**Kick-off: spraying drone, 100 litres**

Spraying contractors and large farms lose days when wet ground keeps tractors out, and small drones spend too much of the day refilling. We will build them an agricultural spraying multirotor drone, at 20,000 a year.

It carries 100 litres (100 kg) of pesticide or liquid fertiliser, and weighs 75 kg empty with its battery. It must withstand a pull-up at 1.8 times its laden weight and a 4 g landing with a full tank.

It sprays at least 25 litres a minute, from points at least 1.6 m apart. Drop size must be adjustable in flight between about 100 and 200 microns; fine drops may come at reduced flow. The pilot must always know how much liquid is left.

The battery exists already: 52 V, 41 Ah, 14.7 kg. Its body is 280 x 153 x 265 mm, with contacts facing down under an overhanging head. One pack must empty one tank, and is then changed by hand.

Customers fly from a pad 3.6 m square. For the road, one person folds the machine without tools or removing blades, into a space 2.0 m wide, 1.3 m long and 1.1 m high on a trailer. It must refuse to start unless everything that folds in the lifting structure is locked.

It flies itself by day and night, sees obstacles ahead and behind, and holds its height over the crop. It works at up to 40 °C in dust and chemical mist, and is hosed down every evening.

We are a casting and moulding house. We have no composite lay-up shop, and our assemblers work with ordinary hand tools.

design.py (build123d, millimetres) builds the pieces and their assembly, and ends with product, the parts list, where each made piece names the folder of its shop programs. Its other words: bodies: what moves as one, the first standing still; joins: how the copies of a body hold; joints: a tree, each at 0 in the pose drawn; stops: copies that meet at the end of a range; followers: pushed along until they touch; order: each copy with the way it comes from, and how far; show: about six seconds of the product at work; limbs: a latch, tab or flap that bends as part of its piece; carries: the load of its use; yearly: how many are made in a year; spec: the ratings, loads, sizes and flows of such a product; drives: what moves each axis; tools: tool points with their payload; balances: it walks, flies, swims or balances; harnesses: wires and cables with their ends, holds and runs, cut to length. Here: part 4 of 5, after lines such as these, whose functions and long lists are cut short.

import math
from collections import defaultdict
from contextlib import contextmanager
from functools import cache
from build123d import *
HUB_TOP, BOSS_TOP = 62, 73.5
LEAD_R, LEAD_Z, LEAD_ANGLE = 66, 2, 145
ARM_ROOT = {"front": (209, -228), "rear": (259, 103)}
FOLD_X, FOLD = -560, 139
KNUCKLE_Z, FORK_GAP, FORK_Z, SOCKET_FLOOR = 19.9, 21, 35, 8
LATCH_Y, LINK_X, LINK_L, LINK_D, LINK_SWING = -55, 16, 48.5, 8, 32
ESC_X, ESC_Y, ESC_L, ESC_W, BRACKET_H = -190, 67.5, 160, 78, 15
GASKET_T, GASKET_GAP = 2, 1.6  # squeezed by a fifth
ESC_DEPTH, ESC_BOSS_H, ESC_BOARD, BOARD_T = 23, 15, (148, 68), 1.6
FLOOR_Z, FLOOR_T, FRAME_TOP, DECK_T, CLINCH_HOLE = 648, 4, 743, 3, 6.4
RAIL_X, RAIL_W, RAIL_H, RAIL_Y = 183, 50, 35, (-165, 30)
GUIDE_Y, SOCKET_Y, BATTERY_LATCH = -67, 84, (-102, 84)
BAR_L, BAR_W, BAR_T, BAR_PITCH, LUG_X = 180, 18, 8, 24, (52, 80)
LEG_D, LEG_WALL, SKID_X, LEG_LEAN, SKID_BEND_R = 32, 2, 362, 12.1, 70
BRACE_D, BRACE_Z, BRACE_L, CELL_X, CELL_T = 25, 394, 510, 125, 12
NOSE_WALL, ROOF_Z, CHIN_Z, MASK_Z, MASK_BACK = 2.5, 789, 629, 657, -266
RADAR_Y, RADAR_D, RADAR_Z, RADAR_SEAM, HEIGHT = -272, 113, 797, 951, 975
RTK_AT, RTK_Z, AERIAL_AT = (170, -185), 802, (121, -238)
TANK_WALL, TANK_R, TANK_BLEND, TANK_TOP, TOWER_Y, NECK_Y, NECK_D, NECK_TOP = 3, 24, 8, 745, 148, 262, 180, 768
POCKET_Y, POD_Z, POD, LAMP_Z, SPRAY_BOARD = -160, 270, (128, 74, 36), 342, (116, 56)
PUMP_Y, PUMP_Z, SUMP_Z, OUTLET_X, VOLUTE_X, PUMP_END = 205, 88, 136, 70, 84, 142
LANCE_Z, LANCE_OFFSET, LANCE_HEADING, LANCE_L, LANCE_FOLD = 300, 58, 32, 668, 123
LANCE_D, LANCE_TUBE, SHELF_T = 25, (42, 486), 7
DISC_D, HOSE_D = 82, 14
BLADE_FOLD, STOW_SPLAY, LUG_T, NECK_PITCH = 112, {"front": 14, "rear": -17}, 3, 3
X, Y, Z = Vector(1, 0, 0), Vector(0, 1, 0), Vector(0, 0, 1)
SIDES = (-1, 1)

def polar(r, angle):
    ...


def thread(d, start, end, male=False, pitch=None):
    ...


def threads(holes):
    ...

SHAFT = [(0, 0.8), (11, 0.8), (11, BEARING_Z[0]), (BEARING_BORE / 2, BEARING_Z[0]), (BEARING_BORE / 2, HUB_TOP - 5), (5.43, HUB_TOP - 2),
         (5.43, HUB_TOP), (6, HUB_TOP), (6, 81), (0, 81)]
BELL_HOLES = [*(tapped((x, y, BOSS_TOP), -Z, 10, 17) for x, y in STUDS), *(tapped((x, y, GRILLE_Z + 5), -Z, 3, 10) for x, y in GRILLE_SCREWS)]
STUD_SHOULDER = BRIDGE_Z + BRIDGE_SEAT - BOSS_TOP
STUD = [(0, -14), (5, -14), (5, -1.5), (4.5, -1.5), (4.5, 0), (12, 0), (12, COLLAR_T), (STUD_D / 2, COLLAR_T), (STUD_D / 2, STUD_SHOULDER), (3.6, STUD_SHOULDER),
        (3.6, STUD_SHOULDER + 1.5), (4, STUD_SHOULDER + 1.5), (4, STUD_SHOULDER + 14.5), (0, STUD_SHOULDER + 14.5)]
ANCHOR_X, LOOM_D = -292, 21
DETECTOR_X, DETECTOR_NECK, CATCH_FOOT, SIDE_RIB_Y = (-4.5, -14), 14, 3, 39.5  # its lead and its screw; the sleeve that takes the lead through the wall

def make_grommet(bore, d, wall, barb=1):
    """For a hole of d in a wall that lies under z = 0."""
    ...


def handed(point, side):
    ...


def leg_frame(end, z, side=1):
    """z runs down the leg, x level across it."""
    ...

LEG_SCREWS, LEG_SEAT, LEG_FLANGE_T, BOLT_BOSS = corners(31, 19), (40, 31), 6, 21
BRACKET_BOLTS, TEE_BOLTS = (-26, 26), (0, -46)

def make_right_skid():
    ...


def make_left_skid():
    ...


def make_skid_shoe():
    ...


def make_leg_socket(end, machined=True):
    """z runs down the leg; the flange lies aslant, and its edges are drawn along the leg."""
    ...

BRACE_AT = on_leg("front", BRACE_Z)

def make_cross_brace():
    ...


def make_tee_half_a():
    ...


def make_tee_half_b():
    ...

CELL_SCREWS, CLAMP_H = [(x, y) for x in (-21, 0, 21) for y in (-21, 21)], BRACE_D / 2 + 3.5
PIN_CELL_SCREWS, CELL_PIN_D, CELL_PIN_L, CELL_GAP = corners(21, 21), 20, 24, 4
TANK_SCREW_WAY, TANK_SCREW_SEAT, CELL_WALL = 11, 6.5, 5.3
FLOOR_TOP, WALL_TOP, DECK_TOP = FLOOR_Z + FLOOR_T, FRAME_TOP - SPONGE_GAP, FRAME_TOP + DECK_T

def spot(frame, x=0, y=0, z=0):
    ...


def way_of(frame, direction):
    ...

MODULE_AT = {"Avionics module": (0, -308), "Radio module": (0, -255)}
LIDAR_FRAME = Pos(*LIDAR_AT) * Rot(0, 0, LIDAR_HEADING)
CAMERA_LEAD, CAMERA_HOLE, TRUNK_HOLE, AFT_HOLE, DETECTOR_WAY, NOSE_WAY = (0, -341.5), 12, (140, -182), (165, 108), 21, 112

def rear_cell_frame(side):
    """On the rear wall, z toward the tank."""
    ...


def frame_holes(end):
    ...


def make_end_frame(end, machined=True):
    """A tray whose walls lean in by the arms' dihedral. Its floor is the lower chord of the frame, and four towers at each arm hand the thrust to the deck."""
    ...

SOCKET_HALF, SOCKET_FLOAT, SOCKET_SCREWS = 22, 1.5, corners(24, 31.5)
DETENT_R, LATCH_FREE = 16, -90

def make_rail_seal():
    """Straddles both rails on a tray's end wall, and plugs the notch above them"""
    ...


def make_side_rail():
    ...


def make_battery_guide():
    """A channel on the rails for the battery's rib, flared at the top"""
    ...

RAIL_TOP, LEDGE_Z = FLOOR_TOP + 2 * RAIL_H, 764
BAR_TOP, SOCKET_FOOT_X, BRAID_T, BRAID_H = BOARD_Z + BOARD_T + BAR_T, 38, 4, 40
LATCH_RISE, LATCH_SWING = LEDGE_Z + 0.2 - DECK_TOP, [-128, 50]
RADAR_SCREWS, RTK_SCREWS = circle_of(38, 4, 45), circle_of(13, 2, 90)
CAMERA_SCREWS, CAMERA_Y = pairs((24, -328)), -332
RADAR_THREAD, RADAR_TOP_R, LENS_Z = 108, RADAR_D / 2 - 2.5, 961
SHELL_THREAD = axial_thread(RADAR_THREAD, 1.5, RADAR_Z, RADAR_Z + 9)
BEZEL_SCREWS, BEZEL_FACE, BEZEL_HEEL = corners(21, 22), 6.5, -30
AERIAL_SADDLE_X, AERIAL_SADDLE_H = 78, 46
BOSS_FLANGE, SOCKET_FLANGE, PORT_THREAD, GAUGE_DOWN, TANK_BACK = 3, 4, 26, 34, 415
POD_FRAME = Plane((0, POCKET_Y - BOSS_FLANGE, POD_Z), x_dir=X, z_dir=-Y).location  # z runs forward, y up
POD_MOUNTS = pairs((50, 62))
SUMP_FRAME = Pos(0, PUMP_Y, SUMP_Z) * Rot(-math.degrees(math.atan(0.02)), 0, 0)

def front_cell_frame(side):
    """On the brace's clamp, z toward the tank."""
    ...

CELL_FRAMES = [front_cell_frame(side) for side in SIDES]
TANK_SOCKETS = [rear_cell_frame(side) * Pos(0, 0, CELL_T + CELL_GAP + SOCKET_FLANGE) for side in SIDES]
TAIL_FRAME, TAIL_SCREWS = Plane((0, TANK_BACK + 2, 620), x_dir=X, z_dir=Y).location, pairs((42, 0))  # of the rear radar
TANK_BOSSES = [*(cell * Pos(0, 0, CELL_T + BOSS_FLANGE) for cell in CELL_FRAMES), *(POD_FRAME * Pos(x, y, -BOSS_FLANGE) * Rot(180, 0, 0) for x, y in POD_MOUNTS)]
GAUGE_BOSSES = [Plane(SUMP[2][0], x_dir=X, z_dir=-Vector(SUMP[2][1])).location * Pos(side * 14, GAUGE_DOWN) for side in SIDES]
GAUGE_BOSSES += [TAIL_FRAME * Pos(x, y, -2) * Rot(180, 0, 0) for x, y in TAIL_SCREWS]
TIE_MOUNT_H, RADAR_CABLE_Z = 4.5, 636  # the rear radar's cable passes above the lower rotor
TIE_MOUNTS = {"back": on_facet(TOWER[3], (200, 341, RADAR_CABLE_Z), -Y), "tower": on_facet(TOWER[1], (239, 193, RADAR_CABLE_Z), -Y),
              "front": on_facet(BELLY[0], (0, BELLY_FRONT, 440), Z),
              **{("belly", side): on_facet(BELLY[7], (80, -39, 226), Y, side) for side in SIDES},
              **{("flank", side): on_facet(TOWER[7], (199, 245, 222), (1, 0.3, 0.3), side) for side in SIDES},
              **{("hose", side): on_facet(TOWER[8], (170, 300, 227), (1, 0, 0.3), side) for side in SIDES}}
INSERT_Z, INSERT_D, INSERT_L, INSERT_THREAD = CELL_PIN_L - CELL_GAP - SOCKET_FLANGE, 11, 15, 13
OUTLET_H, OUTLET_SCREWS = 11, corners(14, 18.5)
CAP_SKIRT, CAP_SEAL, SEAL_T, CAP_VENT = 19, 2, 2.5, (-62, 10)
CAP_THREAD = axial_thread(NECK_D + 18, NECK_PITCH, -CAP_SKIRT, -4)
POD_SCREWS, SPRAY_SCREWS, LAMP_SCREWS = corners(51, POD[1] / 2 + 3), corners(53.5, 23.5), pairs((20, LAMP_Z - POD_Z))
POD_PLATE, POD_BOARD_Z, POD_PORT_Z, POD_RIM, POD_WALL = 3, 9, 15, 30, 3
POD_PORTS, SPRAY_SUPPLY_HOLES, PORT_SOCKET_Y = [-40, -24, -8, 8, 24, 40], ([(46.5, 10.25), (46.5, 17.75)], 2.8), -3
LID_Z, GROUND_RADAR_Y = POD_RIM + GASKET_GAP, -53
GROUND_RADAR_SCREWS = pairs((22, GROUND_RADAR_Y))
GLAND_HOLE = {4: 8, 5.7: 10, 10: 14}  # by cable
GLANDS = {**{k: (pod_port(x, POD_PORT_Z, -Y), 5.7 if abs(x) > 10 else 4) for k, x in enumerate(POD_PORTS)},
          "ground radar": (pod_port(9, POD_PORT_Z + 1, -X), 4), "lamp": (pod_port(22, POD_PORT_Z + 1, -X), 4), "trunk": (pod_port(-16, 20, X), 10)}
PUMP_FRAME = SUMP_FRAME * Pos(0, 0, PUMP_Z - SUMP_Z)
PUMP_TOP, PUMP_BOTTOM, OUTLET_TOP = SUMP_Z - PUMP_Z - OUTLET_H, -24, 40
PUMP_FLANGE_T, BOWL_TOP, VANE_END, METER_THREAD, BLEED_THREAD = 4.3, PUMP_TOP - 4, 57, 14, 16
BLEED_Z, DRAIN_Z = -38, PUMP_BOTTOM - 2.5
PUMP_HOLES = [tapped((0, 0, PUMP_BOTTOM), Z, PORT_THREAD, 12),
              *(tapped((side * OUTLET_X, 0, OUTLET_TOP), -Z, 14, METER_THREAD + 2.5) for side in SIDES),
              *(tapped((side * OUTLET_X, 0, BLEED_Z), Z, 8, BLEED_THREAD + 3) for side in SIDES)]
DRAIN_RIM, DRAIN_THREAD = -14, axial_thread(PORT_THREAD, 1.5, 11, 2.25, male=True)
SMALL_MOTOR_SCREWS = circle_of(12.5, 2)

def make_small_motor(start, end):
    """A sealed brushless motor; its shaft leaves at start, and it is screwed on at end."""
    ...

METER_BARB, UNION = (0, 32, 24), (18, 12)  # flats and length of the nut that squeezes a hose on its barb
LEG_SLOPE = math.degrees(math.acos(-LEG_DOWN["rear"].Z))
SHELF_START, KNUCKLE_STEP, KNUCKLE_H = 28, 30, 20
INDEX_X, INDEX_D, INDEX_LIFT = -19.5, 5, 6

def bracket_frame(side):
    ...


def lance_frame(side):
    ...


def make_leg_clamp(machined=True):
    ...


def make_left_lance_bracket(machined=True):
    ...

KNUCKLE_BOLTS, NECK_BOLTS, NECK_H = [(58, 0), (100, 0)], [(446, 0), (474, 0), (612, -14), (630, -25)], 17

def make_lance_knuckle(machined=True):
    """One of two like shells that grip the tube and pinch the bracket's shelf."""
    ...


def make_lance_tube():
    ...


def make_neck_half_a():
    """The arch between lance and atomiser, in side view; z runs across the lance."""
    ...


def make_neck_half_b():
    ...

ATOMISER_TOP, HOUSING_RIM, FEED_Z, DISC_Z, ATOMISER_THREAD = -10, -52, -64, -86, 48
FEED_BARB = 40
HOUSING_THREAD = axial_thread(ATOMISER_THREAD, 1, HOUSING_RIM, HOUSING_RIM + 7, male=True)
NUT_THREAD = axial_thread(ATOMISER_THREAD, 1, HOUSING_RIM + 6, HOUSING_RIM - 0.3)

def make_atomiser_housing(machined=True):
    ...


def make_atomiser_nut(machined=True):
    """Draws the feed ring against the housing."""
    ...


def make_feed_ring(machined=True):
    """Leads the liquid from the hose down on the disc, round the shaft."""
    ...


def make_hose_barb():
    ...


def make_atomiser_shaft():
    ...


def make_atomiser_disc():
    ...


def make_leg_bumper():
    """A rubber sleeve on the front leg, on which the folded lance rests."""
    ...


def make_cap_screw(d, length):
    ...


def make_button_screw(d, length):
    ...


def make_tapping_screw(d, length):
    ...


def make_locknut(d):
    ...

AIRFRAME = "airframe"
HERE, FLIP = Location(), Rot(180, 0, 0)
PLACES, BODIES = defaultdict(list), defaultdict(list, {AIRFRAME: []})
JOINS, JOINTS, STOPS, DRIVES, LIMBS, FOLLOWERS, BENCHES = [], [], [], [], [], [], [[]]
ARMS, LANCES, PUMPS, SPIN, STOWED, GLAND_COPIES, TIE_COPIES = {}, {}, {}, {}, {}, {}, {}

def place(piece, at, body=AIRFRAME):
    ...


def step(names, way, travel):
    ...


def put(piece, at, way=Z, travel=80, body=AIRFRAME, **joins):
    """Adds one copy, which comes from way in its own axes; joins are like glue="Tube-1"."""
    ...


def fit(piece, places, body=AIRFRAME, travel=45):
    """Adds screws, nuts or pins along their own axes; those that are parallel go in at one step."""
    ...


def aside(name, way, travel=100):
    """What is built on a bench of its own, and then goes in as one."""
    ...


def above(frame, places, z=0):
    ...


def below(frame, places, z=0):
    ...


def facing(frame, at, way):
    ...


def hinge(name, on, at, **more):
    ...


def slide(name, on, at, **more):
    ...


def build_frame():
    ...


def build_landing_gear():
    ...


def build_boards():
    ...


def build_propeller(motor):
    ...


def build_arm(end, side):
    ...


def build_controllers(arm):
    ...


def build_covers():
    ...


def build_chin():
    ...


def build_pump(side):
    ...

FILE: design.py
def build_tank():
    clamps = {side: Pos(side * CELL_X, BRACE_AT.Y, BRACE_Z) * Rot(90, 0, 0) for side in SIDES}
    for side, clamp in clamps.items():
        put("Cell clamp", clamp * FLIP)
        put("Pin load cell", rear_cell_frame(side))
        fit("Button screw M4x20", above(rear_cell_frame(side), PIN_CELL_SCREWS, CELL_T - 1))
    with aside("spray tank", Y, 750):
        tank, neck = put("Tank", HERE), Pos(0, NECK_Y, NECK_TOP)
        for piece, bosses in (("Weld boss", TANK_BOSSES), ("Gauge boss", GAUGE_BOSSES)):
            for boss in bosses:
                put(piece, boss, -Z, weld=tank)
        for name, at in TIE_MOUNTS.items():
            TIE_COPIES[name] = put("Tie mount", at, travel=20, weld=tank)
        for hand, boss in zip(("left", "right"), TANK_SOCKETS):
            with aside(f"{hand} tank socket", way_of(boss, -Z), 80):
                insert = put("Socket insert", boss)
                cup = put("Tank socket", boss, overmould=insert, weld=tank)
            put("Tank bush", boss, -Z, press=cup)
        put("Rear radar", TAIL_FRAME)
        fit("Button screw M4x10", above(TAIL_FRAME, TAIL_SCREWS, 3))
        for cell in CELL_FRAMES:
            put("Load cell", cell, -Z)
            fit("Cap screw M8x16", [cell * Pos(0, 0, 8.5) * FLIP])
        put("Tank outlet", SUMP_FRAME, -Z, weld=tank)
        put("Neck ring", neck, weld=tank)
        with aside("pumps", way_of(SUMP_FRAME, -Z), 60):
            put("Pump body", PUMP_FRAME)
            put("Outlet O-ring", PUMP_FRAME * Pos(0, 0, PUMP_TOP - 0.78))
            for side in SIDES:
                build_pump(side)
        fit("Cap screw M4x12", below(PUMP_FRAME, OUTLET_SCREWS, PUMP_TOP - PUMP_FLANGE_T + 0.18), travel=70)
        for piece in ("Strainer", "Drain seal", "Drain cap"):
            put(piece, PUMP_FRAME * Pos(0, 0, DRAIN_Z), -Z)
        with aside("spray module", -Y):
            tray = put("Spray module base", POD_FRAME)
            lamp = POD_FRAME * Pos(0, LAMP_Z - POD_Z, POD_PLATE)
            step([place("Lamp", lamp), place("Lamp lenses", lamp)], -Y, 30)
            fit("Button screw M4x10", below(POD_FRAME, LAMP_SCREWS))
            put("Spray board", POD_FRAME * Pos(0, 0, POD_BOARD_Z))
            fit("Tapping screw 2.9x8", above(POD_FRAME, SPRAY_SCREWS, POD_BOARD_Z + BOARD_T))
            for name, (port, d) in GLANDS.items():
                GLAND_COPIES[name] = put(f"Sealing grommet {GLAND_HOLE[d]}", POD_FRAME * port, travel=20, snap=tray)
        fit("Cap screw M8x16", above(POD_FRAME, POD_MOUNTS, POD_PLATE), travel=90)
        with aside("filler cap", Z):
            cap = put("Tank cap", neck, body="filler cap")
            put("Cap seal", neck, -Z, body="filler cap", press=cap)
            put("Cap vent", neck * Pos(*CAP_VENT, CAP_SEAL + 3), body="filler cap", snap=cap)
    JOINTS.append({"name": "filler cap", "type": "screw", "on": AIRFRAME, "moves": "filler cap", "at": tuple(neck.position), "axis": tuple(Z),
                   "pitch": NECK_PITCH, "range": [0, 1800], "comes_out": True})
    fit("Cap screw M6x40", [rear_cell_frame(side) * Pos(0, 0, TANK_SCREW_SEAT) * FLIP for side in SIDES], travel=60)
    for side in SIDES:
        put("Wall plug", facing(rear_cell_frame(side), (0, 0, -CELL_WALL), -Z), travel=20, press="Rear frame-1")
    for side, clamp in clamps.items():
        put("Cell clamp", clamp)
        fit("Cap screw M4x40", above(clamp, CELL_SCREWS, CLAMP_H))


def close_spray_module():
    put("Spray module gasket", POD_FRAME * Pos(0, 0, POD_RIM + (GASKET_GAP - GASKET_T) / 2), travel=45)
    with aside("spray module lid", -Y, 45):
        put("Spray module cover", POD_FRAME)
        put("Ground radar", POD_FRAME * Pos(0, 0, LID_Z + 3))
        fit("Button screw M3x8", below(POD_FRAME, GROUND_RADAR_SCREWS, LID_Z))
    fit("Tapping screw 2.9x9.5", above(POD_FRAME, POD_SCREWS, LID_Z + 3), travel=70)


def build_lance(side):
    hand = "right" if side > 0 else "left"
    lance, atomiser = f"{hand} lance", f"{hand} atomiser"
    base, pivot = bracket_frame(side), lance_frame(side)
    bracket = put(f"{hand.capitalize()} lance bracket", base, X)
    clamp = base * Rot(180 + side * LEG_SLOPE, 0, 0) * Rot(0, -90, 0)
    put("Leg clamp", clamp)
    fit("Cap screw M5x45", above(clamp, [(x, 0) for x in BRACKET_BOLTS], BOLT_BOSS), travel=60)
    shell = put("Lance knuckle", pivot * FLIP, body=lance)
    head, neck = pivot * Pos(LANCE_L, 0, 0), pivot * Rot(90, 0, 0)
    with aside(f"{lance} end", Z, 40):
        tube = put("Lance tube", pivot, body=lance)
        arch = put("Neck half A", neck, body=lance)
        with aside(f"{atomiser} head", way_of(neck, -Z)):
            put("Atomiser housing", head, body=lance)
            motor = [place("Atomiser motor", head * Rot(0, 0, 90), lance), place("Atomiser shaft", head, atomiser)]
            step(motor, -Z, 60)
            fit("Button screw M3x8", above(head * Rot(0, 0, 90), SMALL_MOTOR_SCREWS, ATOMISER_TOP), lance)
            ring = put("Feed ring", head, -Z, body=lance)
            put("Atomiser nut", head, -Z, body=lance)
            barb = put("Hose barb", facing(head, (-21, 0, FEED_Z), -X), travel=12, body=lance, weld=ring)
            put("Atomiser disc", head, -Z, body=atomiser)
            fit("Button screw M3x8", below(head, [(0, 0)], DISC_Z), atomiser)
        put("Neck half B", neck, -Z, body=lance)
        fit("Cap screw M4x40", above(neck, NECK_BOLTS, NECK_H), lance)
        fit("Locknut M4", below(neck, NECK_BOLTS, -NECK_H), lance)
    put("Lance knuckle", pivot, body=lance)
    fit("Cap screw M4x45", above(pivot, KNUCKLE_BOLTS, KNUCKLE_H), lance, 55)
    fit("Locknut M4", below(pivot, KNUCKLE_BOLTS, -KNUCKLE_H), lance)
    put("Lance pivot", pivot * Pos(0, 0, SHELF_T / 2 + 4), body=lance)
    fit("Locknut M8", [pivot * FLIP * Pos(0, 0, SHELF_T / 2 + 4)], lance)
    index, lock = pivot * Pos(INDEX_X, 0, 0), f"{lance} lock"
    plunger = [place("Index sleeve", index, lance), place("Index pin", index, lock)]
    step(plunger, Z, 40)
    slide(lock, lance, index * Pos(0, 0, KNUCKLE_H - 6), range=[0, INDEX_LIFT], holds_by="hand")
    hinge(lance, AIRFRAME, pivot * (FLIP if side > 0 else HERE), range=[0, LANCE_FOLD], holds_by=[plunger[1], bracket], after={lock: INDEX_LIFT})
    hinge(atomiser, lance, head * Pos(0, 0, ATOMISER_TOP - 25))
    # the disc throws 15 L/min at 4,500 rpm (230 micron drops), and 4 L/min at full speed (75 micron)
    DRIVES.append({"joint": atomiser, "by": motor, "rated": 0.2, "peak": 0.4, "speed": 14000 * 6})
    LANCES[side], SPIN[atomiser] = {"body": lance, "pivot": pivot, "head": head, "knuckle": shell, "tube": tube, "neck": arch, "motor": motor[0], "barb": barb, "skid": f"{hand.capitalize()} skid-1"}, -1


def stowed(*arms):
    """The rotors turned across these arms, and their blades laid back along them."""
    return {joint: angle for joint, angle in STOWED.items() if joint.startswith(arms)}


def build_battery():
    battery, latch = put("Battery", HERE, travel=300, body="battery"), Pos(*BATTERY_LATCH, DECK_TOP)
    detent = latch * Pos(-DETENT_R, 0, 0)
    with aside("turn button", Z):
        button = put("Battery latch", latch, body="battery latch")
        plunger = [place("Detent sleeve", detent, "battery latch"), place("Detent ball", detent, "detent ball")]
        step(plunger, -Z, 20)
        JOINS.append([plunger[0], button, "press"])
    put("Wave washer", latch * Pos(0, 0, 3.5))
    fit("Button screw M5x12", [latch * Pos(0, 0, 4)])
    hinge("battery latch", AIRFRAME, latch * Pos(0, 0, 2), range=LATCH_SWING, holds_by=[button, "Deck-1"])
    slide("detent ball", "battery latch", detent * Pos(0, 0, 1.5), range=[0, 1.2])
    FOLLOWERS.append({"joint": "detent ball", "between": [plunger[1], "Deck-1"], "toward": -1})
    # lifted by hand; in place, it rests on its guides under the latch
    STOPS.append({"joint": "battery", "at": 0, "between": [battery, "Battery guide-1"]})
    slide("battery", AIRFRAME, Pos(0, GUIDE_Y, RAIL_TOP - RAIL_H), range=[0, 300], comes_out=True, holds_by="hand",
          after={"battery latch": LATCH_FREE, **stowed("front", "rear")})


def build():
    build_frame()
    build_landing_gear()
    for side in SIDES:
        build_lance(side)
    build_tank()
    build_boards()
    for end in ARM_ROOT:
        for side in SIDES:
            build_arm(end, side)
    build_chin()
    for arm in ARMS.values():
        build_controllers(arm)
    close_spray_module()
    build_covers()
    for arm in ARMS.values():
        for motor in arm["motors"]:
            build_propeller(motor)
    for name, arm in ARMS.items():
        end, hand = name.split()
        first = {**stowed(f"front {hand}", f"rear {hand}"), **arm["open"]}
        if end == "rear":
            first |= {**ARMS[f"front {hand}"]["open"], f"front {hand} arm": FOLD}
        hinge(arm["body"], AIRFRAME, arm["pivot"], range=[0, FOLD], holds_by=arm["latch"], after=first)
    build_battery()


build()


# ---------------------------------------------------------------- wiring
# Rails
#   VBAT     52 V from the battery through its socket and the busbars: 500 to 550 A hovering laden and 1,260 A for seconds, fused and switched inside the pack
#   VSPRAY   17 A from a 25 A fuse on the power board;  VNOSE  0.9 A and  VFLIGHT  0.3 A, each from a 2 A fuse there
#   +12VF    for the avionics and the sensors, from either of two converters on the signal board, one on VNOSE and one on VFLIGHT
#   +12VR, +12VC, +12VS, +12VB, +24V   for radio, camera, scanner, rear radar and mast radar, each from a converter of its own that limits at 1.5 A
#   +3V3S    for load cells and latch detectors.  The controllers and the spray board make their own +12V and +3V3.
# Loads
#   8 rotor motors       a controller board each (no position sensor), plugged to 3 x 16 mm2 from the motor and 2 x 16 mm2 from the busbars;
#                        each has a screened cable of its own, with a throttle line and, as the second way, CAN at 500 kbit/s
#   2 pumps, 2 atomisers drivers of their own, fused at 7 A and commanded by the spray board, 4 x 0.5 mm2; the whole spray unit parts at one plug
#   4 latch detectors and 4 load cells go to the signal board; 2 flow meters, the lamp and the ground radar to the spray board
#   3 radars, laser scanner, camera, radio, avionics and the pack's BMS share the CAN bus; pictures and point clouds go by Ethernet; 6 antennas on coax
# There is no stop button and no brake: the remote stops the motors, an open latch blocks arming, and the battery's switch cuts all.
PHASES, CAN = ("U", "V", "W"), ("CANH", "CANL")
COMMAND = ("THROTTLE", "RETURN", *CAN)
THROTTLES = {arm: [f"PWM_{arm}{level}" for level in "UL"] for arm in ("FL", "FR", "RL", "RR")}
ARM_SOCKETS = {arm: [net for throttle in pair for net in (throttle, "GND", *CAN)] for arm, pair in THROTTLES.items()}
FRONT_BRIDGE, REAR_BRIDGE = (("+3V3S", "GND", f"CELL_{end}P", f"CELL_{end}N") for end in "FR")
REAR_RADAR, GROUND_RADAR = ("+12VB", "GND", *CAN), ("+12V", "GND", *CAN)
TRUNK = ("VNOSE", "GND", "VFLIGHT", "GND", "+12VB", "+3V3S", *CAN, "LATCH_RL", "LATCH_RR", *REAR_BRIDGE[2:], *THROTTLES["RL"], *THROTTLES["RR"])
NOSE_SOCKETS = {"Laser scanner": (-82, "+12VS", 7), "Pilot camera": (-62, "+12VC", 3), "Radar": (-14, "+24V", 18), "Radio module": (44, "+12VR", 6),
                "Avionics module": (74, "+12VF", 6)}  # x, rail, watts
POD_UNITS = [("atomiser", 250), ("pump", 190), ("meter", 1), ("meter", 1), ("pump", 190), ("atomiser", 250)]  # by port, with watts
BMS, ETHERNET, SPRAY_TRUNK = ("GND", *CAN), ("TXP", "TXN", "RXP", "RXN"), ("VSPRAY", "GND", *CAN)
COLOURS = ("red", "black", "yellow", "green", "white", "blue", "orange", "violet", "grey", "brown", "pink", "white-red", "white-black", "white-green", "white-blue", "white-brown")
SHEATH_D = {"2x0.14": 3.9, "3x0.08": 3, "3x0.2": 4, "4x0.08": 3.3, "4x0.14": 4, "2x0.2": 4, "4x0.5": 5.7, "12x0.14": 5.8, "16x0.2": 7.9}
HAND = {-1: "left", 1: "right"}
POWER, SIGNAL, SPRAY, LAST_AERIAL = "Power board-1", "Signal board-1", "Spray board-1", "Rod aerial-4"
FREE_LENGTHS = {
    "front left loom": [450, 475, 155, 630, 47, 89, 106, 65, 111, 94, 65], "front right loom": [450, 475, 155, 630, 47, 106, 89, 65, 94, 111, 65],
    "rear left loom": [190, 185, 270, 700, 47, 89, 106, 65, 111, 94, 65], "rear right loom": [190, 185, 270, 700, 47, 106, 89, 65, 94, 111, 65],
    **{f"{arm} {level} phases": [length, 61, 55, 61] for arm in ARMS for level, length in (("upper", 85), ("lower", 92))},
    **{f"{arm} detector": [405 if arm.startswith("front") else 615] for arm in ARMS},
    "trunk": [225, 176, 170], "spray feed": [490, 100, 51], "spray trunk": [86, 117, 225, 9, 55, 27], "battery data": [105], "rear radar": [220, 185, 290],
    "laser scanner": [120], "laser scanner data": [110], "pilot camera": [255], "pilot camera data": [110], "radar": [190], "radar data": [170],
    "radio module": [71], "radio module data": [65], "avionics module": [165],
    "left satellite": [260], "left front aerial": [90], "left rear aerial": [655], "right satellite": [260], "right front aerial": [90], "right rear aerial": [660],
    "front load cells": [125, 125, 465], "rear left load cell": [285], "rear right load cell": [285], "lamp": [17, 90], "ground radar": [17, 120],
    "left atomiser": [25, 170, 350, 255, 120, 115, 140, 135, 155], "right atomiser": [25, 170, 345, 255, 120, 115, 140, 135, 155],
    "left pump": [25, 175, 335], "right pump": [25, 175, 335], "left meter": [22, 175, 255], "right meter": [22, 175, 255],
    "left hose": [168, 305, 131, 91, 91, 275], "right hose": [168, 305, 131, 91, 91, 275],
}
HARNESSES = []


def harness(name, after, ends, runs, holds=None, **conductors):
    """Writes the free lengths into the runs, one before each stretch."""
    lengths, laid = iter(FREE_LENGTHS.get(name, ())), []
    for run in runs:
        run = run if isinstance(run, dict) else {"via": run}
        via = [item for stop in run["via"][:-1] for item in ((stop, next(lengths, 0)) if isinstance(stop, str) else (stop,))]
        laid.append({**run, "via": [*via, run["via"][-1]]})
    HARNESSES.append({"name": name, "after": after, "ends": ends, "holds": holds or {}, "runs": laid, **conductors})


def led(frame, *points):
    return [tuple(spot(frame, *point)) for point in points]


def sided(side, *points):
    return [tuple(handed(point, side)) for point in points]


def socket_on(board, number, **more):
    return {"board": board, "ref": f"J{number}", "fitted_in_place": True, "keyed": "marked sleeve, and reaches no other socket", **more}


def end_on(copy, frame, at, out, by="lead", row=None, **more):
    return {"on": copy, "by": by, "at": tuple(spot(frame, *at)), "out": tuple(way_of(frame, out)), **({"row": tuple(way_of(frame, row))} if row else {}), **more}


def hold(frame, at, along, **how):
    return {"at": tuple(spot(frame, *at)), "along": tuple(way_of(frame, along).normalized()), **how}


def wires(nets, start, end, size, amps, colours=COLOURS):
    return [[net, f"{start}.{k}", f"{end}.{k}", f"{size} {colour}", amps] for k, (net, colour) in enumerate(zip(nets, colours), 1)]


def cable(kind, d, nets, amps, start="board", end="unit"):
    cores = [[net, str(k), str(k), colour, amps if k < 3 else 0.02] for k, (net, colour) in enumerate(zip(nets, COLOURS), 1)]
    return {"kind": kind, "d": d, "from": start, "to": end, **({"cores": cores} if cores else {})}


def sheathed(nets, mm2, amps, *ends, kind="cable"):
    size = f"{len(nets)}x{mm2}"
    return cable(f"{size} {kind}", SHEATH_D[size], nets, amps, *ends)


def nose_nets(unit):
    return (NOSE_SOCKETS[unit][1], "GND", *CAN, *(sum(THROTTLES.values(), []) if unit == "Avionics module" else ()))


def gland(name, way=Z):
    return hold(POD_FRAME * GLANDS[name][0], (0, 0, -POD_WALL / 2), way, by=GLAND_COPIES[name])


def tied(name, d, beside=0):
    return hold(TIE_MOUNTS[name], (0, beside, TIE_MOUNT_H + d / 2), X, tie=TIE_COPIES[name])


def pin_plug(motor, number, **more):
    """A 5.7 mm bullet plug on one of a controller's pins."""
    return socket_on(motor["board"], number, by="bullet", out=tuple(way_of(motor["board_at"], Z)), amps=120, mm2=16, **more)

def wire_arm(name, arm):
    side, root, tip, front = arm["side"], arm["root"], arm["tip"], arm["end"] == "front"
    code = f"{name[0]}{HAND[side][0]}".upper()
    board, number = (SIGNAL, 3 + side) if front else (POWER, 6 if side > 0 else 3)
    lug_x, lug_out = (LUG_X[0], (side * 0.5, 0, 0.87)) if front else (LUG_X[1], side * X)
    ends = {"bus": socket_on(board, number)}
    runs, conductors, commands = [], [], []
    for pole, bar, way, net, colour in (("plus", 1, -1, "VBAT", "red"), ("minus", 2, 1, "GND", "black")):
        y = SOCKET_Y + way * BAR_PITCH / 2
        ends[pole] = end_on(f"Busbar-{bar}", HERE, (side * lug_x, y, BAR_TOP), lug_out, "ring M6", Z, amps=200, mm2=35, fitted_in_place=True)
        path = [(105, y, 716), (170 + 7 * way, 66 + 7 * way, 711), (190 + 7 * way, 28, 704), (190 + 7 * way, -160, 703)] if front else [(190, 72 + 8 * way, 680)]
        runs.append([pole, *sided(side, *path), "grommet"])
        for level, motor in zip(("upper", "lower"), arm["motors"]):
            ends[f"{level} {pole}"] = pin_plug(motor, bar)
            conductors.append([net, f"{pole}.1", f"{level} {pole}.1", f"16 mm2 {colour} silicone", 69])
    runs.append(["bus", *sided(side, *([(120, -176, 705)] if front else [(50, 114, 700), (150, 110, 696), (215, 84, 698)])), "grommet"])
    runs += [{"via": ["grommet", *led(arm["joint"], (-140, 0, -10), (0, 0, 0), (130, 0, 10)), "anchor"], "cover": "braid"}, ["anchor", "fan"]]
    for k, (level, motor, up) in enumerate(zip(("upper", "lower"), arm["motors"], (1, -1))):
        ends[level] = socket_on(motor["board"], 6)
        runs += [["fan", f"{level} plus"], ["fan", f"{level} minus"], ["fan", level]]
        command = sheathed((f"{THROTTLES[code][k]}>{COMMAND[0]}", f"GND>{COMMAND[1]}", *CAN), 0.14, 0.02, "bus", level, kind="screened twisted robot cable")
        commands.append(command | {"cores": [[net, str(4 * k + int(pin)), *rest] for net, pin, *rest in command["cores"]]})
        pins = {phase: pin_plug(motor, n, exit=tuple(way_of(tip, X))) for n, phase in enumerate(PHASES, 3)}
        harness(f"{motor['name']} phases", f"@{motor['name']} stator",
                {"motor": end_on(motor["winding"], motor["lead"], (LEAD_R, 0, LEAD_Z), -Z, row=Y, pitch=8.5), **pins},
                [["motor", "mouth"], *(["mouth", phase] for phase in PHASES)],
                {"mouth": hold(tip, (ESC_X + ESC_L / 2, side * (ESC_Y - 2), up * 9), -X, by="glue", on=arm["bracket"], after=f"@{motor['name']} controller")},
                wires=[[phase, f"motor.{n}", f"{phase}.1", "16 mm2 black silicone", 92] for n, phase in enumerate(PHASES, 1)])
    holds = {"grommet": hold(root, (-2, 0, 0), X, by=arm["grommet"]), "anchor": hold(tip, (ANCHOR_X, 0, 0), X, by=arm["anchor"]),
             "fan": hold(tip, (ANCHOR_X + 42, side * 17, 0), (1, side * 1.2, 0))}
    harness(f"{name} loom", arm["bracket"], ends, runs, holds, wires=conductors, cables=commands)

    inside = sided(side, *([(125, -195, 712)] if front else [(225, 78, 724), (190, 90, 724), (60, 116, 715)]))
    harness(f"{name} detector", arm["detector"],
            {"board": socket_on(board, number + 1), "unit": end_on(arm["detector"], arm["pad"], (DETECTOR_X[0], 0, -DETECTOR_NECK), -Z, pitch=1)},
            [["unit", *led(arm["joint"], (-64, -16, 0), (-100, -20, 0)), *led(root, (40, 0, DETECTOR_WAY), (-16, 0, DETECTOR_WAY)), *inside, "board"]],
            cables=[sheathed(("+3V3S", "GND", f"LATCH_{code}"), 0.08, 0.02)])


def wire_body():
    to_rail = [(70, 55, 700), (112, 60, 688), (162, 58, 668)]
    mouths = {end: hold(HERE, (-RAIL_X - 4, y, FLOOR_TOP + 6.5), -Y, by="tape", on="Side rail-1") for end, y in (("rear", RAIL_Y[1] - 10), ("front", RAIL_Y[0] + 10))}
    harness("trunk", LAST_AERIAL, {"power": socket_on(POWER, 1), "signal": socket_on(SIGNAL, 1)},
            [["power", *sided(-1, *to_rail), "rear", "front", (-165, -196, 672), (-125, -165, 690), "signal"]],
            mouths, cables=[sheathed(TRUNK, 0.2, 1, "power", "signal")])
    leg, brace = leg_frame("front", BRACE_Z).location, Pos(0, BRACE_AT.Y, BRACE_Z)
    plug, down = (172, -216, 560), Vector(0.38, -0.42, -0.82).normalized()
    harness("spray feed", LAST_AERIAL,
            {"power": socket_on(POWER, 2), "signal": socket_on(SIGNAL, 6), "plug": {"by": "M23 4", "at": plug, "out": tuple(-down), "mates": "spray trunk.plug", "fitted_in_place": True}},
            [["power", *to_rail, (186, 28, 666), (186, -160, 668), (170, -192, 682), "floor"], ["signal", (110, -160, 695), "floor"], {"via": ["floor", "plug"], "cover": "sleeve"}],
            {"floor": hold(HERE, (*TRUNK_HOLE, FLOOR_TOP + 8), -Z)},
            wires=[["VSPRAY", "power.2", "plug.1", "AWG12 red silicone", 17], ["GND", "power.1", "plug.2", "AWG12 black silicone", 17]],
            cables=[sheathed(CAN, 0.14, 0.05, "signal", "plug") | {"cores": [[net, str(k), str(k + 2), COLOURS[k + 1], 0.05] for k, net in enumerate(CAN, 1)]}])
    trunk = cable("4x0.25 hybrid cable", 10, (), 0, "plug", "strip")
    trunk["cores"] = [[net, str(k), str(k), COLOURS[k - 1] + " 4 mm2" * (k < 3), 17 if k < 3 else 0.05] for k, net in enumerate(SPRAY_TRUNK, 1)]
    harness("spray trunk", LAST_AERIAL,
            {"plug": {"by": "M23 4", "at": plug, "out": tuple(down), "mates": "spray feed.plug"}, "strip": hold(POD_FRAME * GLANDS["trunk"][0], (0, 0, -10), -Z, by="strip"),
             "supply": socket_on(SPRAY, 1), "bus": socket_on(SPRAY, 2)},
            [["plug", "leg", "brace", (130, -232, 300), (108, -200, 258), "port", "strip"], ["strip", *led(POD_FRAME, (42, 0, 28)), "supply"], ["strip", "bus"]],
            {"leg": hold(leg, (LEG_D / 2 + 5, 0, -62), Z, tie="Right skid-1"), "brace": hold(brace, (176, BRACE_D / 2 + 5, 0), (-1, 0, -1), tie="Cross brace-1"),
             "port": gland("trunk", -Z)},
            wires=[*wires(SPRAY_TRUNK[:2], "strip", "supply", "AWG12 silicone", 17),
                   *([net, f"strip.{k + 2}", f"bus.{k}", f"AWG24 {COLOURS[k + 1]}", 0.05] for k, net in enumerate(CAN, 1))], cables=[trunk])
    harness("battery data", LAST_AERIAL, {"board": socket_on(POWER, 9), "unit": end_on("Battery socket-1", HERE, (-SOCKET_HALF, SOCKET_Y + 16, BAR_TOP + BRAID_H + 10), -X, pitch=1)},
            [["unit", "board"]], cables=[sheathed(BMS, 0.08, 0.05)])
    harness("rear radar", LAST_AERIAL, {"board": socket_on(POWER, 10), "unit": end_on("Rear radar-1", TAIL_FRAME, (33.5, 16, 6), X, pitch=1.3)},
            [["unit", (141, 421, 622), "back", (260, 270, RADAR_CABLE_Z), (259, 221, RADAR_CABLE_Z), "flank", (215, 140, 630), (166, 110, 632), (162, 108, 664),
              (110, 114, 692), "board"]],
            {"back": tied("back", SHEATH_D["4x0.14"]), "flank": tied("tower", SHEATH_D["4x0.14"])}, cables=[sheathed(REAR_RADAR, 0.14, 0.4)])

    avionics, radio = (Pos(*at, FLOOR_TOP) for at in MODULE_AT.values())
    leads = {"Laser scanner": (LIDAR_FRAME, (-40, 0, 12), -X, Y * 8, []), "Pilot camera": (HERE, (-2, CAMERA_LEAD[1], CHIN_Z), Z, X * 4.2, [(-5, -335, 700), (-50, -240, 712)]),
             "Radar": (HERE, (0, RADAR_Y + 4, RADAR_Z), -Z, Y * -8, []), "Radio module": (radio, (40, 0, 18), Z, X * -80, []),
             "Avionics module": (avionics, (40, 0, 26), Z, None, [(60, -260, 722)])}  # the lead, and the step from it to the data lead
    data_ports = {"Pilot camera": -15, "Laser scanner": -5, "Radar": 5, "Radio module": 15}
    for number, (unit, (_, rail, watts)) in enumerate(NOSE_SOCKETS.items(), 8):
        frame, at, out, beside, path = leads[unit]
        harness(unit.lower(), LAST_AERIAL, {"board": socket_on(SIGNAL, number), "unit": end_on(f"{unit}-1", frame, at, out, pitch=0.5)},
                [["unit", *path, "board"]], cables=[sheathed(nose_nets(unit), 0.14, round(watts / int(rail[1:3]), 1))])
        if unit in data_ports:
            port = end_on("Avionics module-1", avionics, (-40, data_ports[unit], 26), Z, "JST GH 4", X, fitted_in_place=True, keyed="any port takes any unit")
            harness(f"{unit.lower()} data", LAST_AERIAL, {"board": port, "unit": end_on(f"{unit}-1", frame, beside + at, out, pitch=0.5)}, [["unit", "board"]],
                    cables=[sheathed([f"{net}{number}" for net in ETHERNET], 0.08, 0.02, kind="twisted pair cable")])

    for k, side in enumerate(SIDES, 1):
        rear = ARMS[f"rear {HAND[side]}"]
        coaxes = [("satellite", end_on(f"Satellite antenna-{k}", HERE, handed((*RTK_AT, RTK_Z), side), -Z), "Avionics", avionics, 14,
                   [(166, -186, 740), (100, -222, 722), (84, -265, 690)]),
                  ("front aerial", end_on(f"Rod aerial-{k}", HERE, handed((*AERIAL_AT, FLOOR_Z + 6), side), Z), "Radio", radio, -9, [(104, -248, 680)]),
                  ("rear aerial", end_on(rear["saddle"], rear["root"], (AERIAL_SADDLE_X - 20, 0, -38), -X), "Radio", radio, 9,
                   [(250, 135, 636), (180, 112, 630), (165, 108, 650), (180, 90, 664), (200, 20, 660), (200, -165, 660), (150, -212, 682), (100, -228, 686)])]
        for what, unit, module, frame, y, path in coaxes:
            plug = end_on(f"{module} module-1", frame, (side * 45.6, y, 12), side * X, "SMA", fitted_in_place=True, keyed="marked sleeve")
            harness(f"{HAND[side]} {what}", LAST_AERIAL, {"board": plug, "unit": unit}, [["unit", *sided(side, *path), "board"]], cables=[cable("coax RG178", 1.8, (), 0)])
        harness(f"rear {HAND[side]} load cell", LAST_AERIAL,
                {"board": socket_on(POWER, 8 if side > 0 else 5), "unit": end_on(f"Pin load cell-{k}", rear_cell_frame(side), (side * 28, 0, 6), side * X, pitch=1)},
                [["unit", *sided(side, (172, 141, 655), (168, 124, 634), (163, 110, 660), (140, 114, 684), (40, 121, 690)), "board"]],
                cables=[sheathed(REAR_BRIDGE, 0.08, 0.02)])
    cells = {HAND[side]: end_on(f"Load cell-{k}", front_cell_frame(side), (-side * 28, 0, 6), -side * X, pitch=1) for k, side in enumerate(SIDES, 1)}
    harness("front load cells", LAST_AERIAL, {"board": socket_on(SIGNAL, 7), **cells},
            [["left", "tank"], ["right", "tank"], ["tank", (0, -232, 484), (0, -210, 524), (-60, -170, 600), (-140, -182, 650), (-110, -162, 700), "board"]],
            {"tank": tied("front", 2 * SHEATH_D["4x0.08"])}, cables=[sheathed(FRONT_BRIDGE, 0.08, 0.02, "board", hand) for hand in cells])


def wire_spray_unit():
    harness("lamp", LAST_AERIAL, {"board": socket_on(SPRAY, 3, out=(-1, 0, 0)), "unit": end_on("Lamp-1", POD_FRAME, (-39, LAMP_Z - POD_Z, 24), -X, pitch=1.5)},
            [["board", "port", "unit"]], {"port": gland("lamp")}, cables=[sheathed(("VLAMP", "LAMP"), 0.2, 0.4)])
    harness("ground radar", LAST_AERIAL,
            {"board": socket_on(SPRAY, 10, out=(-1, 0, 0)), "unit": end_on("Ground radar-1", POD_FRAME, (-32.5, GROUND_RADAR_Y, LID_Z + 12), -X, pitch=1.3)},
            [["board", "port", *led(POD_FRAME, (-82, -15, 24), (-68, -48, 40)), "unit"]], {"port": gland("ground radar")}, cables=[sheathed(GROUND_RADAR, 0.14, 0.4)])
    for k, (x, (unit, watts)) in enumerate(zip(POD_PORTS, POD_UNITS)):
        side = 1 if x > 0 else -1
        pump, lance, beside = PUMPS[side], LANCES[side], {"meter": -6, "pump": 0, "atomiser": 6}[unit]
        holds = {"port": gland(k), "tank": tied(("belly", side), GLANDS[k][1], side * beside)}
        via = ["board", "port", "tank"]
        if unit == "meter":
            end, conductors = end_on(pump["meter"], PUMP_FRAME, (side * OUTLET_X, -15, OUTLET_TOP + 15), -Y, pitch=1.3), sheathed(("+12V", "GND", f"PULSE{k}"), 0.2, 0.1)
        else:
            conductors = sheathed((f"V{k}", "GND", f"SPEED{k}", f"PULSE{k}"), 0.5, round(watts / 52, 1))
        if unit == "pump":
            end = end_on(pump["motor"], pump["axis"], (0, 0, PUMP_END - 2.5), Z, pitch=2)
            via += sided(side, (110, 100, 170), (172, 180, 105))
        if unit == "atomiser":
            end = end_on(lance["motor"], lance["head"], (0, 0, ATOMISER_TOP - 2.5), Z, pitch=2)
            holds["flank"] = tied(("flank", side), conductors["d"])
            holds["knuckle"] = hold(lance["pivot"], (70, -side * 10, -KNUCKLE_H - 3.5), X, tie=lance["knuckle"])
            holds |= {tie: hold(lance["pivot"], (at, *polar(LANCE_D / 2 + 3, 90 + side * lean)), X, tie=lance["tube"])
                      for tie, at, lean in (("inner", 170, 90), ("middle", 280, 60), ("outer", 410, 0))}
            holds["neck"] = hold(lance["pivot"], (538, -2, 32), X, tie=lance["neck"])
            via += [*sided(side, (130, 120, 198)), "flank", *sided(side, (262, 260, 234), (310, 264, 262)), "knuckle", "inner", "middle", "outer", "neck",
                    *led(lance["pivot"], (640, 0, 18))]
        harness(f"{HAND[side]} {unit}", LAST_AERIAL, {"board": socket_on(SPRAY, k + 4, out=(0, 0, -1)), "unit": end}, [[*via, "unit"]], holds, cables=[conductors])
    for side, lance in LANCES.items():
        ends = {"meter": end_on(PUMPS[side]["meter"], PUMP_FRAME * Pos(side * OUTLET_X, 0, OUTLET_TOP), METER_BARB, Y, "fitting"),
                "atomiser": end_on(lance["barb"], lance["head"], (-FEED_BARB, 0, FEED_Z), -X, "fitting")}
        holds = {tie: hold(lance["pivot"], (at, side * (LANCE_D + HOSE_D) / 2, 0), X, tie=lance["tube"]) for tie, at in (("inner", 200), ("middle", 290), ("outer", 380))}
        holds |= {"tank": tied(("hose", side), HOSE_D),
                  "knuckle": hold(lance["pivot"], (78, side * 8, -KNUCKLE_H - HOSE_D / 2 - 2), X, tie=lance["knuckle"])}
        harness(f"{HAND[side]} hose", LAST_AERIAL, ends,
                [["meter", *sided(side, (98, 288, 180)), "tank", *sided(side, (310, 280, 256)), "knuckle", "inner", "middle", "outer",
                  *led(lance["pivot"], (520, side * 26, -8)), "atomiser"]], holds, cables=[cable("black PU hose 14x10", HOSE_D, (), 0, "meter", "atomiser")])


def wire():
    for name, arm in ARMS.items():
        wire_arm(name, arm)
    wire_body()
    wire_spray_unit()


wire()

# ---------------------------------------------------------------- pieces
DIE_CAST, WROUGHT, NYLON, PUMP_PP = "aluminium A380", "aluminium 6061-T6", "PA6-GF30", "PP-GF30"
BLACK_PAINT, BLACK_ANODISED, BLACK = "#232427 paint", "black anodised aluminium", "#26272a plastic"
PALE, GREY, MID_GREY = "#cfcdcb plastic", "#aaabae plastic", "#8d9196 plastic"


def made(name, material, finish, **more):
    return name, {"folder": name.lower().replace(" ", "_"), "material": material, "finish": finish, **more}


def bought(name, what, finish=None, material=None, grams=None, **more):
    details = {"finish": finish, "material": material, "grams": grams}
    return name, {"bought": what, **{key: value for key, value in details.items() if value}, **more}


def along_z(d, places, start, end, **more):
    return [thread(d, (x, y, start), (x, y, end), **more) for x, y in places]


def axial(d, start, end, **more):
    return along_z(d, [(0, 0)], start, end, **more)


STANDARDS = {"Cap screw": "ISO4762", "Button screw": "ISO7380", "Tapping screw": "TAPPING", "Locknut": "ISO10511"}
STATOR = "frameless outrunner motor 155 x 16, 60 rpm/V, 52 V 6 kW"
PUMP_MOTOR = "brushless pump motor 52 V 190 W with driver and magnet cup"
ATOMISER_MOTOR = "sealed brushless motor 52 V 250 W with driver, 0.2 Nm to 12000 rpm, 14000 rpm at most"
SCANNER, LAMP = "laser scanner 12 V 7 W", "LED lamp with driver 52 V 20 W"
INDEX_PLUNGER, BALL_PLUNGER = "stainless spring index plunger M8, pin 5, stroke 6, 8 to 18 N", "press-in spring ball plunger 6 x 7, 6 to 12 N"
PIECES = dict([
    made("Front frame", DIE_CAST, BLACK_PAINT, threads=threads(frame_holes("front"))),
    made("Rear frame", DIE_CAST, BLACK_PAINT, threads=threads(frame_holes("rear"))),
    made("Side rail", WROUGHT, BLACK_ANODISED),
    made("Deck", "aluminium 5052-H32", BLACK_ANODISED),
    made("Front deck gasket", "foam", "black rubber"),
    made("Rear deck gasket", "foam", "black rubber"),
    made("Rail seal", "rubber EPDM", "black rubber"),
    made("Battery guide", NYLON, BLACK),
    made("Battery latch", NYLON, "#c0281e plastic"),
    made("Busbar", "copper", "tin"),
    made("Power board", "FR4", "black"),
    made("Signal board", "FR4", "black"),
    made("Spray board", "FR4", "green"),
    made("Controller board", "FR4", "green"),
    made("Left skid", WROUGHT, BLACK_PAINT),
    made("Right skid", WROUGHT, BLACK_PAINT),
    made("Front leg socket", DIE_CAST, BLACK_PAINT),
    made("Rear leg socket", DIE_CAST, BLACK_PAINT),
    made("Leg bumper", "rubber EPDM", "black rubber"),
    made("Skid shoe", "rubber EPDM", "black rubber"),
    made("Cross brace", WROUGHT, BLACK_ANODISED),
    made("Tee half A", NYLON, BLACK),
    made("Tee half B", NYLON, BLACK),
    made("Cell clamp", NYLON, BLACK),
    made("Stub flange", DIE_CAST, BLACK_PAINT),
    made("Front stub tube", WROUGHT, BLACK_PAINT),
    made("Rear stub tube", WROUGHT, BLACK_PAINT),
    made("Hinge fork", WROUGHT, BLACK_PAINT),
    made("Arm root", WROUGHT, BLACK_PAINT),
    made("Root collar", DIE_CAST, BLACK_PAINT),
    made("Latch barrel", "stainless steel 420", "stainless steel"),
    made("Latch lever", WROUGHT, BLACK_ANODISED),
    made("Cam seat", "phosphor bronze", "bronze"),
    made("Lever catch", "acetal (POM)", BLACK),
    made("Loom anchor", "rubber EPDM", "black rubber"),
    made("Motor block A", WROUGHT, BLACK_ANODISED),
    made("Motor block B", WROUGHT, BLACK_ANODISED),
    made("Block cover", NYLON, "#323336 plastic"),
    made("Controller bracket", NYLON, BLACK),
    made("Arm sleeve", NYLON, BLACK),
    made("Arm sleeve with cradle", NYLON, BLACK),
    made("Controller case", DIE_CAST, BLACK_PAINT),
    made("Controller gasket", "silicone", "black rubber"),
    made("Motor base", DIE_CAST, BLACK_PAINT),
    made("Motor bell", DIE_CAST, BLACK_PAINT, threads=threads(BELL_HOLES)),
    made("Motor shaft", "bolt steel 23MnB4", "zinc steel", threads=axial(12, HUB_TOP, SHAFT[-1][1], male=True)),
    made("Bearing spacer", "stainless steel 304", "stainless steel"),
    made("Rotor band", "mild steel S235", "#d6d4d2 paint"),
    made("Motor grille", NYLON, "#b4b2b0 plastic"),
    made("Vent ring A", NYLON, PALE),
    made("Vent ring B", NYLON, PALE),
    made("Blade stud", "bolt steel 23MnB4", "zinc steel",
         threads=[*axial(10, STUD[0][1], -1.5, male=True), *axial(8, STUD_SHOULDER + 1.5, STUD[-1][1], male=True)]),
    made("Blade washer", "acetal (POM)", BLACK),
    made("Anticlockwise blade", NYLON, "#1b1c1e plastic"),
    made("Clockwise blade", NYLON, "#1b1c1e plastic"),
    made("Anticlockwise spar", NYLON, "#1b1c1e plastic"),
    made("Clockwise spar", NYLON, "#1b1c1e plastic"),
    made("Bridge plate", WROUGHT, BLACK_ANODISED),
    made("Nose mask", "ASA", GREY),
    made("Nose roof", "ASA", GREY),
    made("Nose chin", "ASA", GREY),
    made("Scanner bezel", "ASA", GREY),
    made("Radar shell", "ASA", MID_GREY, threads=[SHELL_THREAD]),
    made("Radar cap", "ASA", MID_GREY),
    made("Tank", "HDPE", "#e4e1d6 plastic"),
    made("Tank socket", "HDPE", "#e4e1d6 plastic"),
    made("Tank cap", "PP", GREY, threads=[CAP_THREAD]),
    made("Cap seal", "rubber EPDM", "black rubber"),
    made("Spray module base", NYLON, BLACK),
    made("Spray module cover", NYLON, BLACK),
    made("Spray module gasket", "silicone", "black rubber"),
    made("Pump body", PUMP_PP, BLACK, threads=threads(PUMP_HOLES)),
    made("Drain cap", PUMP_PP, BLACK, threads=[DRAIN_THREAD]),
    made("Pump can", PUMP_PP, BLACK),
    made("Impeller", PUMP_PP, BLACK),
    made("Pump housing", DIE_CAST, BLACK_PAINT),
    made("Left lance bracket", DIE_CAST, BLACK_PAINT),
    made("Right lance bracket", DIE_CAST, BLACK_PAINT),
    made("Leg clamp", DIE_CAST, BLACK_PAINT),
    made("Lance knuckle", NYLON, BLACK),
    made("Neck half A", NYLON, BLACK),
    made("Neck half B", NYLON, BLACK),
    made("Atomiser housing", DIE_CAST, BLACK_PAINT, threads=[HOUSING_THREAD]),
    made("Atomiser nut", PUMP_PP, "#e08a62 plastic", threads=[NUT_THREAD]),
    made("Feed ring", PUMP_PP, BLACK),
    made("Atomiser disc", PUMP_PP, BLACK),
    bought("Stator core", STATOR, "blackened steel", "steel", 640),
    bought("Stator winding", STATOR, "copper", "copper", 480),
    bought("Magnet ring", STATOR, "nickel", "steel", 150),
    bought("Bearing outer ring", "BEARING 6003"),
    bought("Bearing inner ring", "BEARING 6003"),
    bought("Shaft washer", "ISO7089 M12"),
    bought("Bearing circlip", "internal circlip DIN 472 35 x 1.5", "blackened steel", "spring steel", 3, flexible=True),
    bought("Bearing spring", "wave spring washer 34.5 x 29, free 3.5, 110 N at 1.5", "blackened steel", "spring steel", 1),
    bought("Blade bush", "sintered bronze bush 12 x 18 x 15", "bronze", "bronze", 14),
    *(bought(f"Arm tube {hand}", f"carbon fibre tube 58 x 53, cut, slotted and drilled to hand {hand}", "#202124 plastic", "carbon fibre", 390) for hand in "AB"),
    bought("Lance tube", "carbon fibre tube 25 x 22, cut and drilled", "#202124 plastic", "carbon fibre", 76),
    bought("Hinge bush", "flanged PTFE-lined bush 12 x 14 x 12", "bronze", "bronze", 6),
    bought("Hinge pin", "shoulder screw ISO 7379 12 x 70", "stainless steel", "steel", 88, threads=axial(10, -2 * FORK_Z - 16, -2 * FORK_Z, male=True)),
    bought("Lance pivot", "cap screw M8 x 25 with a plain shank", "stainless steel", "steel", 17, threads=axial(8, -25, -13, male=True)),
    bought("Barrel nut", "hardened self-locking barrel nut M8, 16 x 50", "stainless steel", "stainless steel", 72, threads=[thread(LINK_D, X * 6.9, X * -6.9)]),
    bought("Lever bush", "PTFE-lined bush 16 x 18 x 20", "bronze", "bronze", 8),
    bought("Lever magnet", "MAGNET 6x3"),
    bought("Disc spring", "conical spring washer 18 x 8.4, free 2.6, 10 kN at 2.3", "zinc steel", "spring steel", 3),
    bought("Clinch nut", "self-locking clinch nut M5", "stainless steel", "stainless steel", 2, threads=axial(5, -4, 1.4)),
    # wave and disc springs are drawn flat, as high as they sit
    bought("Wave washer", "wave spring washer 11 x 5.3, free 1.3, 40 N at 0.5", "stainless steel", "stainless steel", 0.1),
    bought("Blade spring", "wave spring washer 24 x 13, free 2, 120 N at 0.7", "stainless steel", "stainless steel", 0.8),
    bought("Loom grommet", "split cable grommet 21 in 25", "black rubber", "rubber", 4),
    bought("Detector grommet", "cable grommet 5.5 in 8", "black rubber", "rubber", 0.5),
    bought("Camera grommet", "cable grommet 9 in 12", "black rubber", "rubber", 0.6),
    bought("Floor grommet", "cable grommet 13 in 16", "black rubber", "rubber", 1),
    *(bought(f"Sealing grommet {size}", f"IP67 sealing grommet {d} in {size}", "black rubber", "rubber EPDM", 0.6) for d, size in GLAND_HOLE.items()),
    bought("Arm detector", "potted Hall switch 3.3 V", BLACK, "plastic", 5),
    bought("Thermal pad", "soft thermal pad 66 x 20 x 1, 6 W/mK", "grey rubber", "silicone", 4),
    bought("Battery", "lithium-ion battery pack 52 V 41 Ah with BMS, thermistor, fuse and switch", "#787c84 plastic", "plastic", 14700),
    bought("Battery socket", "floating battery socket with twin blades, data contacts and braids, 60 V 700 A, 1400 A for 10 s", BLACK, "plastic", 380,
           threads=along_z(4, SOCKET_SCREWS, WALL_TOP, WALL_TOP - 7.5)),
    bought("Socket screw", "low-head shoulder screw M4, shoulder 5 x 5", "stainless steel", "stainless steel", 4, threads=axial(4, -6, 0, male=True)),
    bought("Shear sleeve", "light slotted spring pin ISO 13337 8 x 10", "stainless steel", "stainless steel", 1.3),
    bought("Deck washer", "ISO7089 M6"),
    bought("Detent sleeve", BALL_PLUNGER, "stainless steel", "stainless steel", 0.5),
    bought("Detent ball", BALL_PLUNGER, "stainless steel", "stainless steel", 0.5),
    bought("Index sleeve", INDEX_PLUNGER, "stainless steel", "stainless steel", 6, threads=axial(8, SHELF_T / 2 + 1, KNUCKLE_H, male=True)),
    bought("Index pin", INDEX_PLUNGER, BLACK, "stainless steel", 6),
    bought("Ground radar", "sealed terrain radar and vision module 12 V 4 W", BLACK, "plastic", 75, threads=along_z(3, GROUND_RADAR_SCREWS, 0, 7)),
    bought("Rear radar", "sealed obstacle radar 12 V 4 W", BLACK, "plastic", 80),
    bought("Avionics module", "flight controller module with IMU, compass, barometer and RTK receiver 12 V 6 W", "aluminium", "aluminium", 190),
    bought("Radio module", "radio link module 12 V 6 W", "aluminium", "aluminium", 110),
    bought("Radar", "millimetre-wave radar and vision module 24 V 18 W", BLACK, "plastic", 620,
           threads=[*axial(RADAR_THREAD, 0, 8, male=True, pitch=1.5), *along_z(4, RADAR_SCREWS, 0, 8)]),
    bought("Vision lens", "fisheye lens M12", "#0c0e12 plastic", "glass", 4),
    bought("Laser scanner", SCANNER, MID_GREY, "aluminium", 250, threads=[thread(3, (0, y, z), (-11, y, z)) for y, z in BEZEL_SCREWS]),
    bought("Scanner dome", SCANNER, "#0a1410 plastic", "glass", 20),
    bought("Pilot camera", "pilot camera 12 V 3 W", MID_GREY, "plastic", 110, threads=along_z(3, [(x, y - CAMERA_Y) for x, y in CAMERA_SCREWS], 0, -8)),
    bought("Satellite antenna", "helical RTK antenna", MID_GREY, "plastic", 30, threads=along_z(3, RTK_SCREWS, 0, 8)),
    bought("Rod aerial", "rod antenna 2.4 and 5.8 GHz", BLACK, "plastic", 14, threads=axial(6, 0, 6, male=True)),
    bought("Aerial saddle", "antenna saddle for 62 mm tube", BLACK, "plastic", 16, threads=axial(6, -AERIAL_SADDLE_H, 8 - AERIAL_SADDLE_H)),
    bought("Lamp", LAMP, BLACK, "aluminium", 170, threads=along_z(4, [(x, 0) for x, _ in LAMP_SCREWS], 0, 9)),
    bought("Lamp lenses", LAMP, "#d8d8dc plastic", "plastic", 8),
    bought("Load cell", "shear load cell 100 kg", "aluminium", "aluminium", 85, threads=along_z(4, CELL_SCREWS, 0, CELL_T - 1)),
    bought("Pin load cell", "shear load cell 250 kg with a hollow 20 mm load pin", "stainless steel", "stainless steel", 260),
    bought("Socket insert", "knurled blind moulding insert M6, 11 x 15", "stainless steel", "stainless steel", 8, threads=axial(6, INSERT_Z, INSERT_Z + INSERT_THREAD)),
    bought("Wall plug", "EPDM blanking plug for an 11 mm hole", "black rubber", "rubber EPDM", 1),
    bought("Tank bush", "polyurethane bush 20 x 32 x 16", "black rubber", "rubber", 9),
    bought("Weld boss", "HDPE spin-weld boss with M8 insert", "#e4e1d6 plastic", "HDPE", 12, threads=axial(8, -BOSS_FLANGE, 11)),
    bought("Tank outlet", "HDPE weld-on flange with four M4 inserts", BLACK, "HDPE", 28, threads=along_z(4, OUTLET_SCREWS, -OUTLET_H, -1.5)),
    bought("Gauge boss", "HDPE spin-weld boss with M4 insert", BLACK, "HDPE", 2, threads=axial(4, -2, 6)),
    bought("Tie mount", "HDPE weld-on cable-tie mount 20 x 16", "#e4e1d6 plastic", "HDPE", 0.7),
    bought("Outlet O-ring", "ORING 26x2"),
    bought("Neck ring", "HDPE weld-on neck ring M198 x 3", "#e4e1d6 plastic", "HDPE", 70, threads=axial(CAP_THREAD["d"], -CAP_SKIRT, -4.5, male=True, pitch=NECK_PITCH)),
    bought("Drain seal", "EPDM sealing washer 26 x 32 x 3", "black rubber", "rubber EPDM", 1),
    bought("Cap vent", "push-in vent valve 12 mm with an 8 mm bore", "grey rubber", "rubber", 2),
    bought("Strainer", "strainer 50 mesh 23 x 60", "stainless steel", "stainless steel", 14),
    bought("Bleed plug", "wing plug M8 with seal", BLACK, "PP", 2, threads=axial(8, 0, BLEED_THREAD, male=True)),
    bought("Pump O-ring", "ORING 48x2"),
    bought("Pump spindle", "ceramic spindle 5 mm with flat and thrust head", "white plastic", "ceramic", 3),
    bought("Impeller bush", "flanged carbon bush 5 x 8 x 24", "#303032 plastic", "carbon", 1.5),
    bought("Impeller magnet", "encapsulated six-pole NdFeB ring magnet 21 x 13 x 16", BLACK, "neodymium", 29),
    bought("Pump motor", PUMP_MOTOR, "aluminium", "steel", 140, threads=along_z(3, SMALL_MOTOR_SCREWS, PUMP_END - 2.5, PUMP_END - 9.5)),
    bought("Pump rotor", PUMP_MOTOR, "nickel", "steel", 70),
    bought("Flow meter", "electromagnetic flow meter 12 V with anti-drip valve, O-ring and union nut", BLACK, "PP", 70, threads=axial(14, -METER_THREAD, 0, male=True)),
    bought("Atomiser motor", ATOMISER_MOTOR, "aluminium", "steel", 190, threads=along_z(3, SMALL_MOTOR_SCREWS, ATOMISER_TOP - 2.5, ATOMISER_TOP - 9.5)),
    bought("Atomiser shaft", ATOMISER_MOTOR, "stainless steel", "stainless steel", 10, threads=axial(3, DISC_Z + 3, DISC_Z + 11)),
    bought("Hose barb", "PP weld-in hose barb 10 mm with union nut", BLACK, "PP", 4),
    *(bought(name, name.replace(kind, standard), "stainless steel") for name in PLACES for kind, standard in STANDARDS.items() if name.startswith(kind)),
])


def copies(name, piece):
    return [at * piece for at in PLACES[name]]


if __name__ == "__main__":
    assembly = Compound(children=[
        *copies("Front frame", make_end_frame("front")),  # Front frame
        *copies("Side rail", make_side_rail()),  # Side rail
        *copies("Rear frame", make_end_frame("rear")),  # Rear frame
        *copies("Cap screw M8x85", make_cap_screw(8, 85)),  # Cap screw M8x85
        *copies("Locknut M8", make_locknut(8)),  # Locknut M8
        *copies("Floor grommet", make_grommet(13, 16, FLOOR_T)),  # Floor grommet
        *copies("Camera grommet", make_grommet(9, CAMERA_HOLE, FLOOR_T)),  # Camera grommet
        *copies("Rail seal", make_rail_seal()),  # Rail seal
        *copies("Battery guide", make_battery_guide()),  # Battery guide
        *copies("Tapping screw 3.9x9.5", make_tapping_screw(3.9, 9.5)),  # Tapping screw 3.9x9.5
        *copies("Left skid", make_left_skid()),  # Left skid
        *copies("Leg bumper", make_leg_bumper()),  # Leg bumper
        *copies("Skid shoe", make_skid_shoe()),  # Skid shoe
        *copies("Front leg socket", make_leg_socket("front")),  # Front leg socket
        *copies("Rear leg socket", make_leg_socket("rear")),  # Rear leg socket
        *copies("Cap screw M6x16", make_cap_screw(6, 16)),  # Cap screw M6x16
        *copies("Cap screw M5x50", make_cap_screw(5, 50)),  # Cap screw M5x50
        *copies("Locknut M5", make_locknut(5)),  # Locknut M5
        *copies("Right skid", make_right_skid()),  # Right skid
        *copies("Cross brace", make_cross_brace()),  # Cross brace
        *copies("Tee half A", make_tee_half_a()),  # Tee half A
        *copies("Tee half B", make_tee_half_b()),  # Tee half B
        *copies("Cap screw M5x40", make_cap_screw(5, 40)),  # Cap screw M5x40
        *copies("Left lance bracket", make_left_lance_bracket()),  # Left lance bracket
        *copies("Leg clamp", make_leg_clamp()),  # Leg clamp
        *copies("Cap screw M5x45", make_cap_screw(5, 45)),  # Cap screw M5x45
        *copies("Lance knuckle", make_lance_knuckle()),  # Lance knuckle
        *copies("Lance tube", make_lance_tube()),  # Lance tube
        *copies("Neck half A", make_neck_half_a()),  # Neck half A
        *copies("Atomiser housing", make_atomiser_housing()),  # Atomiser housing
        *copies("Atomiser motor", make_small_motor(HOUSING_RIM + 2, ATOMISER_TOP - 2.5)),  # Atomiser motor

        *copies("Atomiser shaft", make_atomiser_shaft()),  # Atomiser shaft
        *copies("Button screw M3x8", make_button_screw(3, 8)),  # Button screw M3x8
        *copies("Feed ring", make_feed_ring()),  # Feed ring
        *copies("Atomiser nut", make_atomiser_nut()),  # Atomiser nut
        *copies("Hose barb", make_hose_barb()),  # Hose barb
        *copies("Atomiser disc", make_atomiser_disc()),  # Atomiser disc
        *copies("Neck half B", make_neck_half_b()),  # Neck half B
        *copies("Cap screw M4x40", make_cap_screw(4, 40)),  # Cap screw M4x40
        *copies("Locknut M4", make_locknut(4)),  # Locknut M4
        *copies("Cap screw M4x45", make_cap_screw(4, 45)),  # Cap screw M4x45
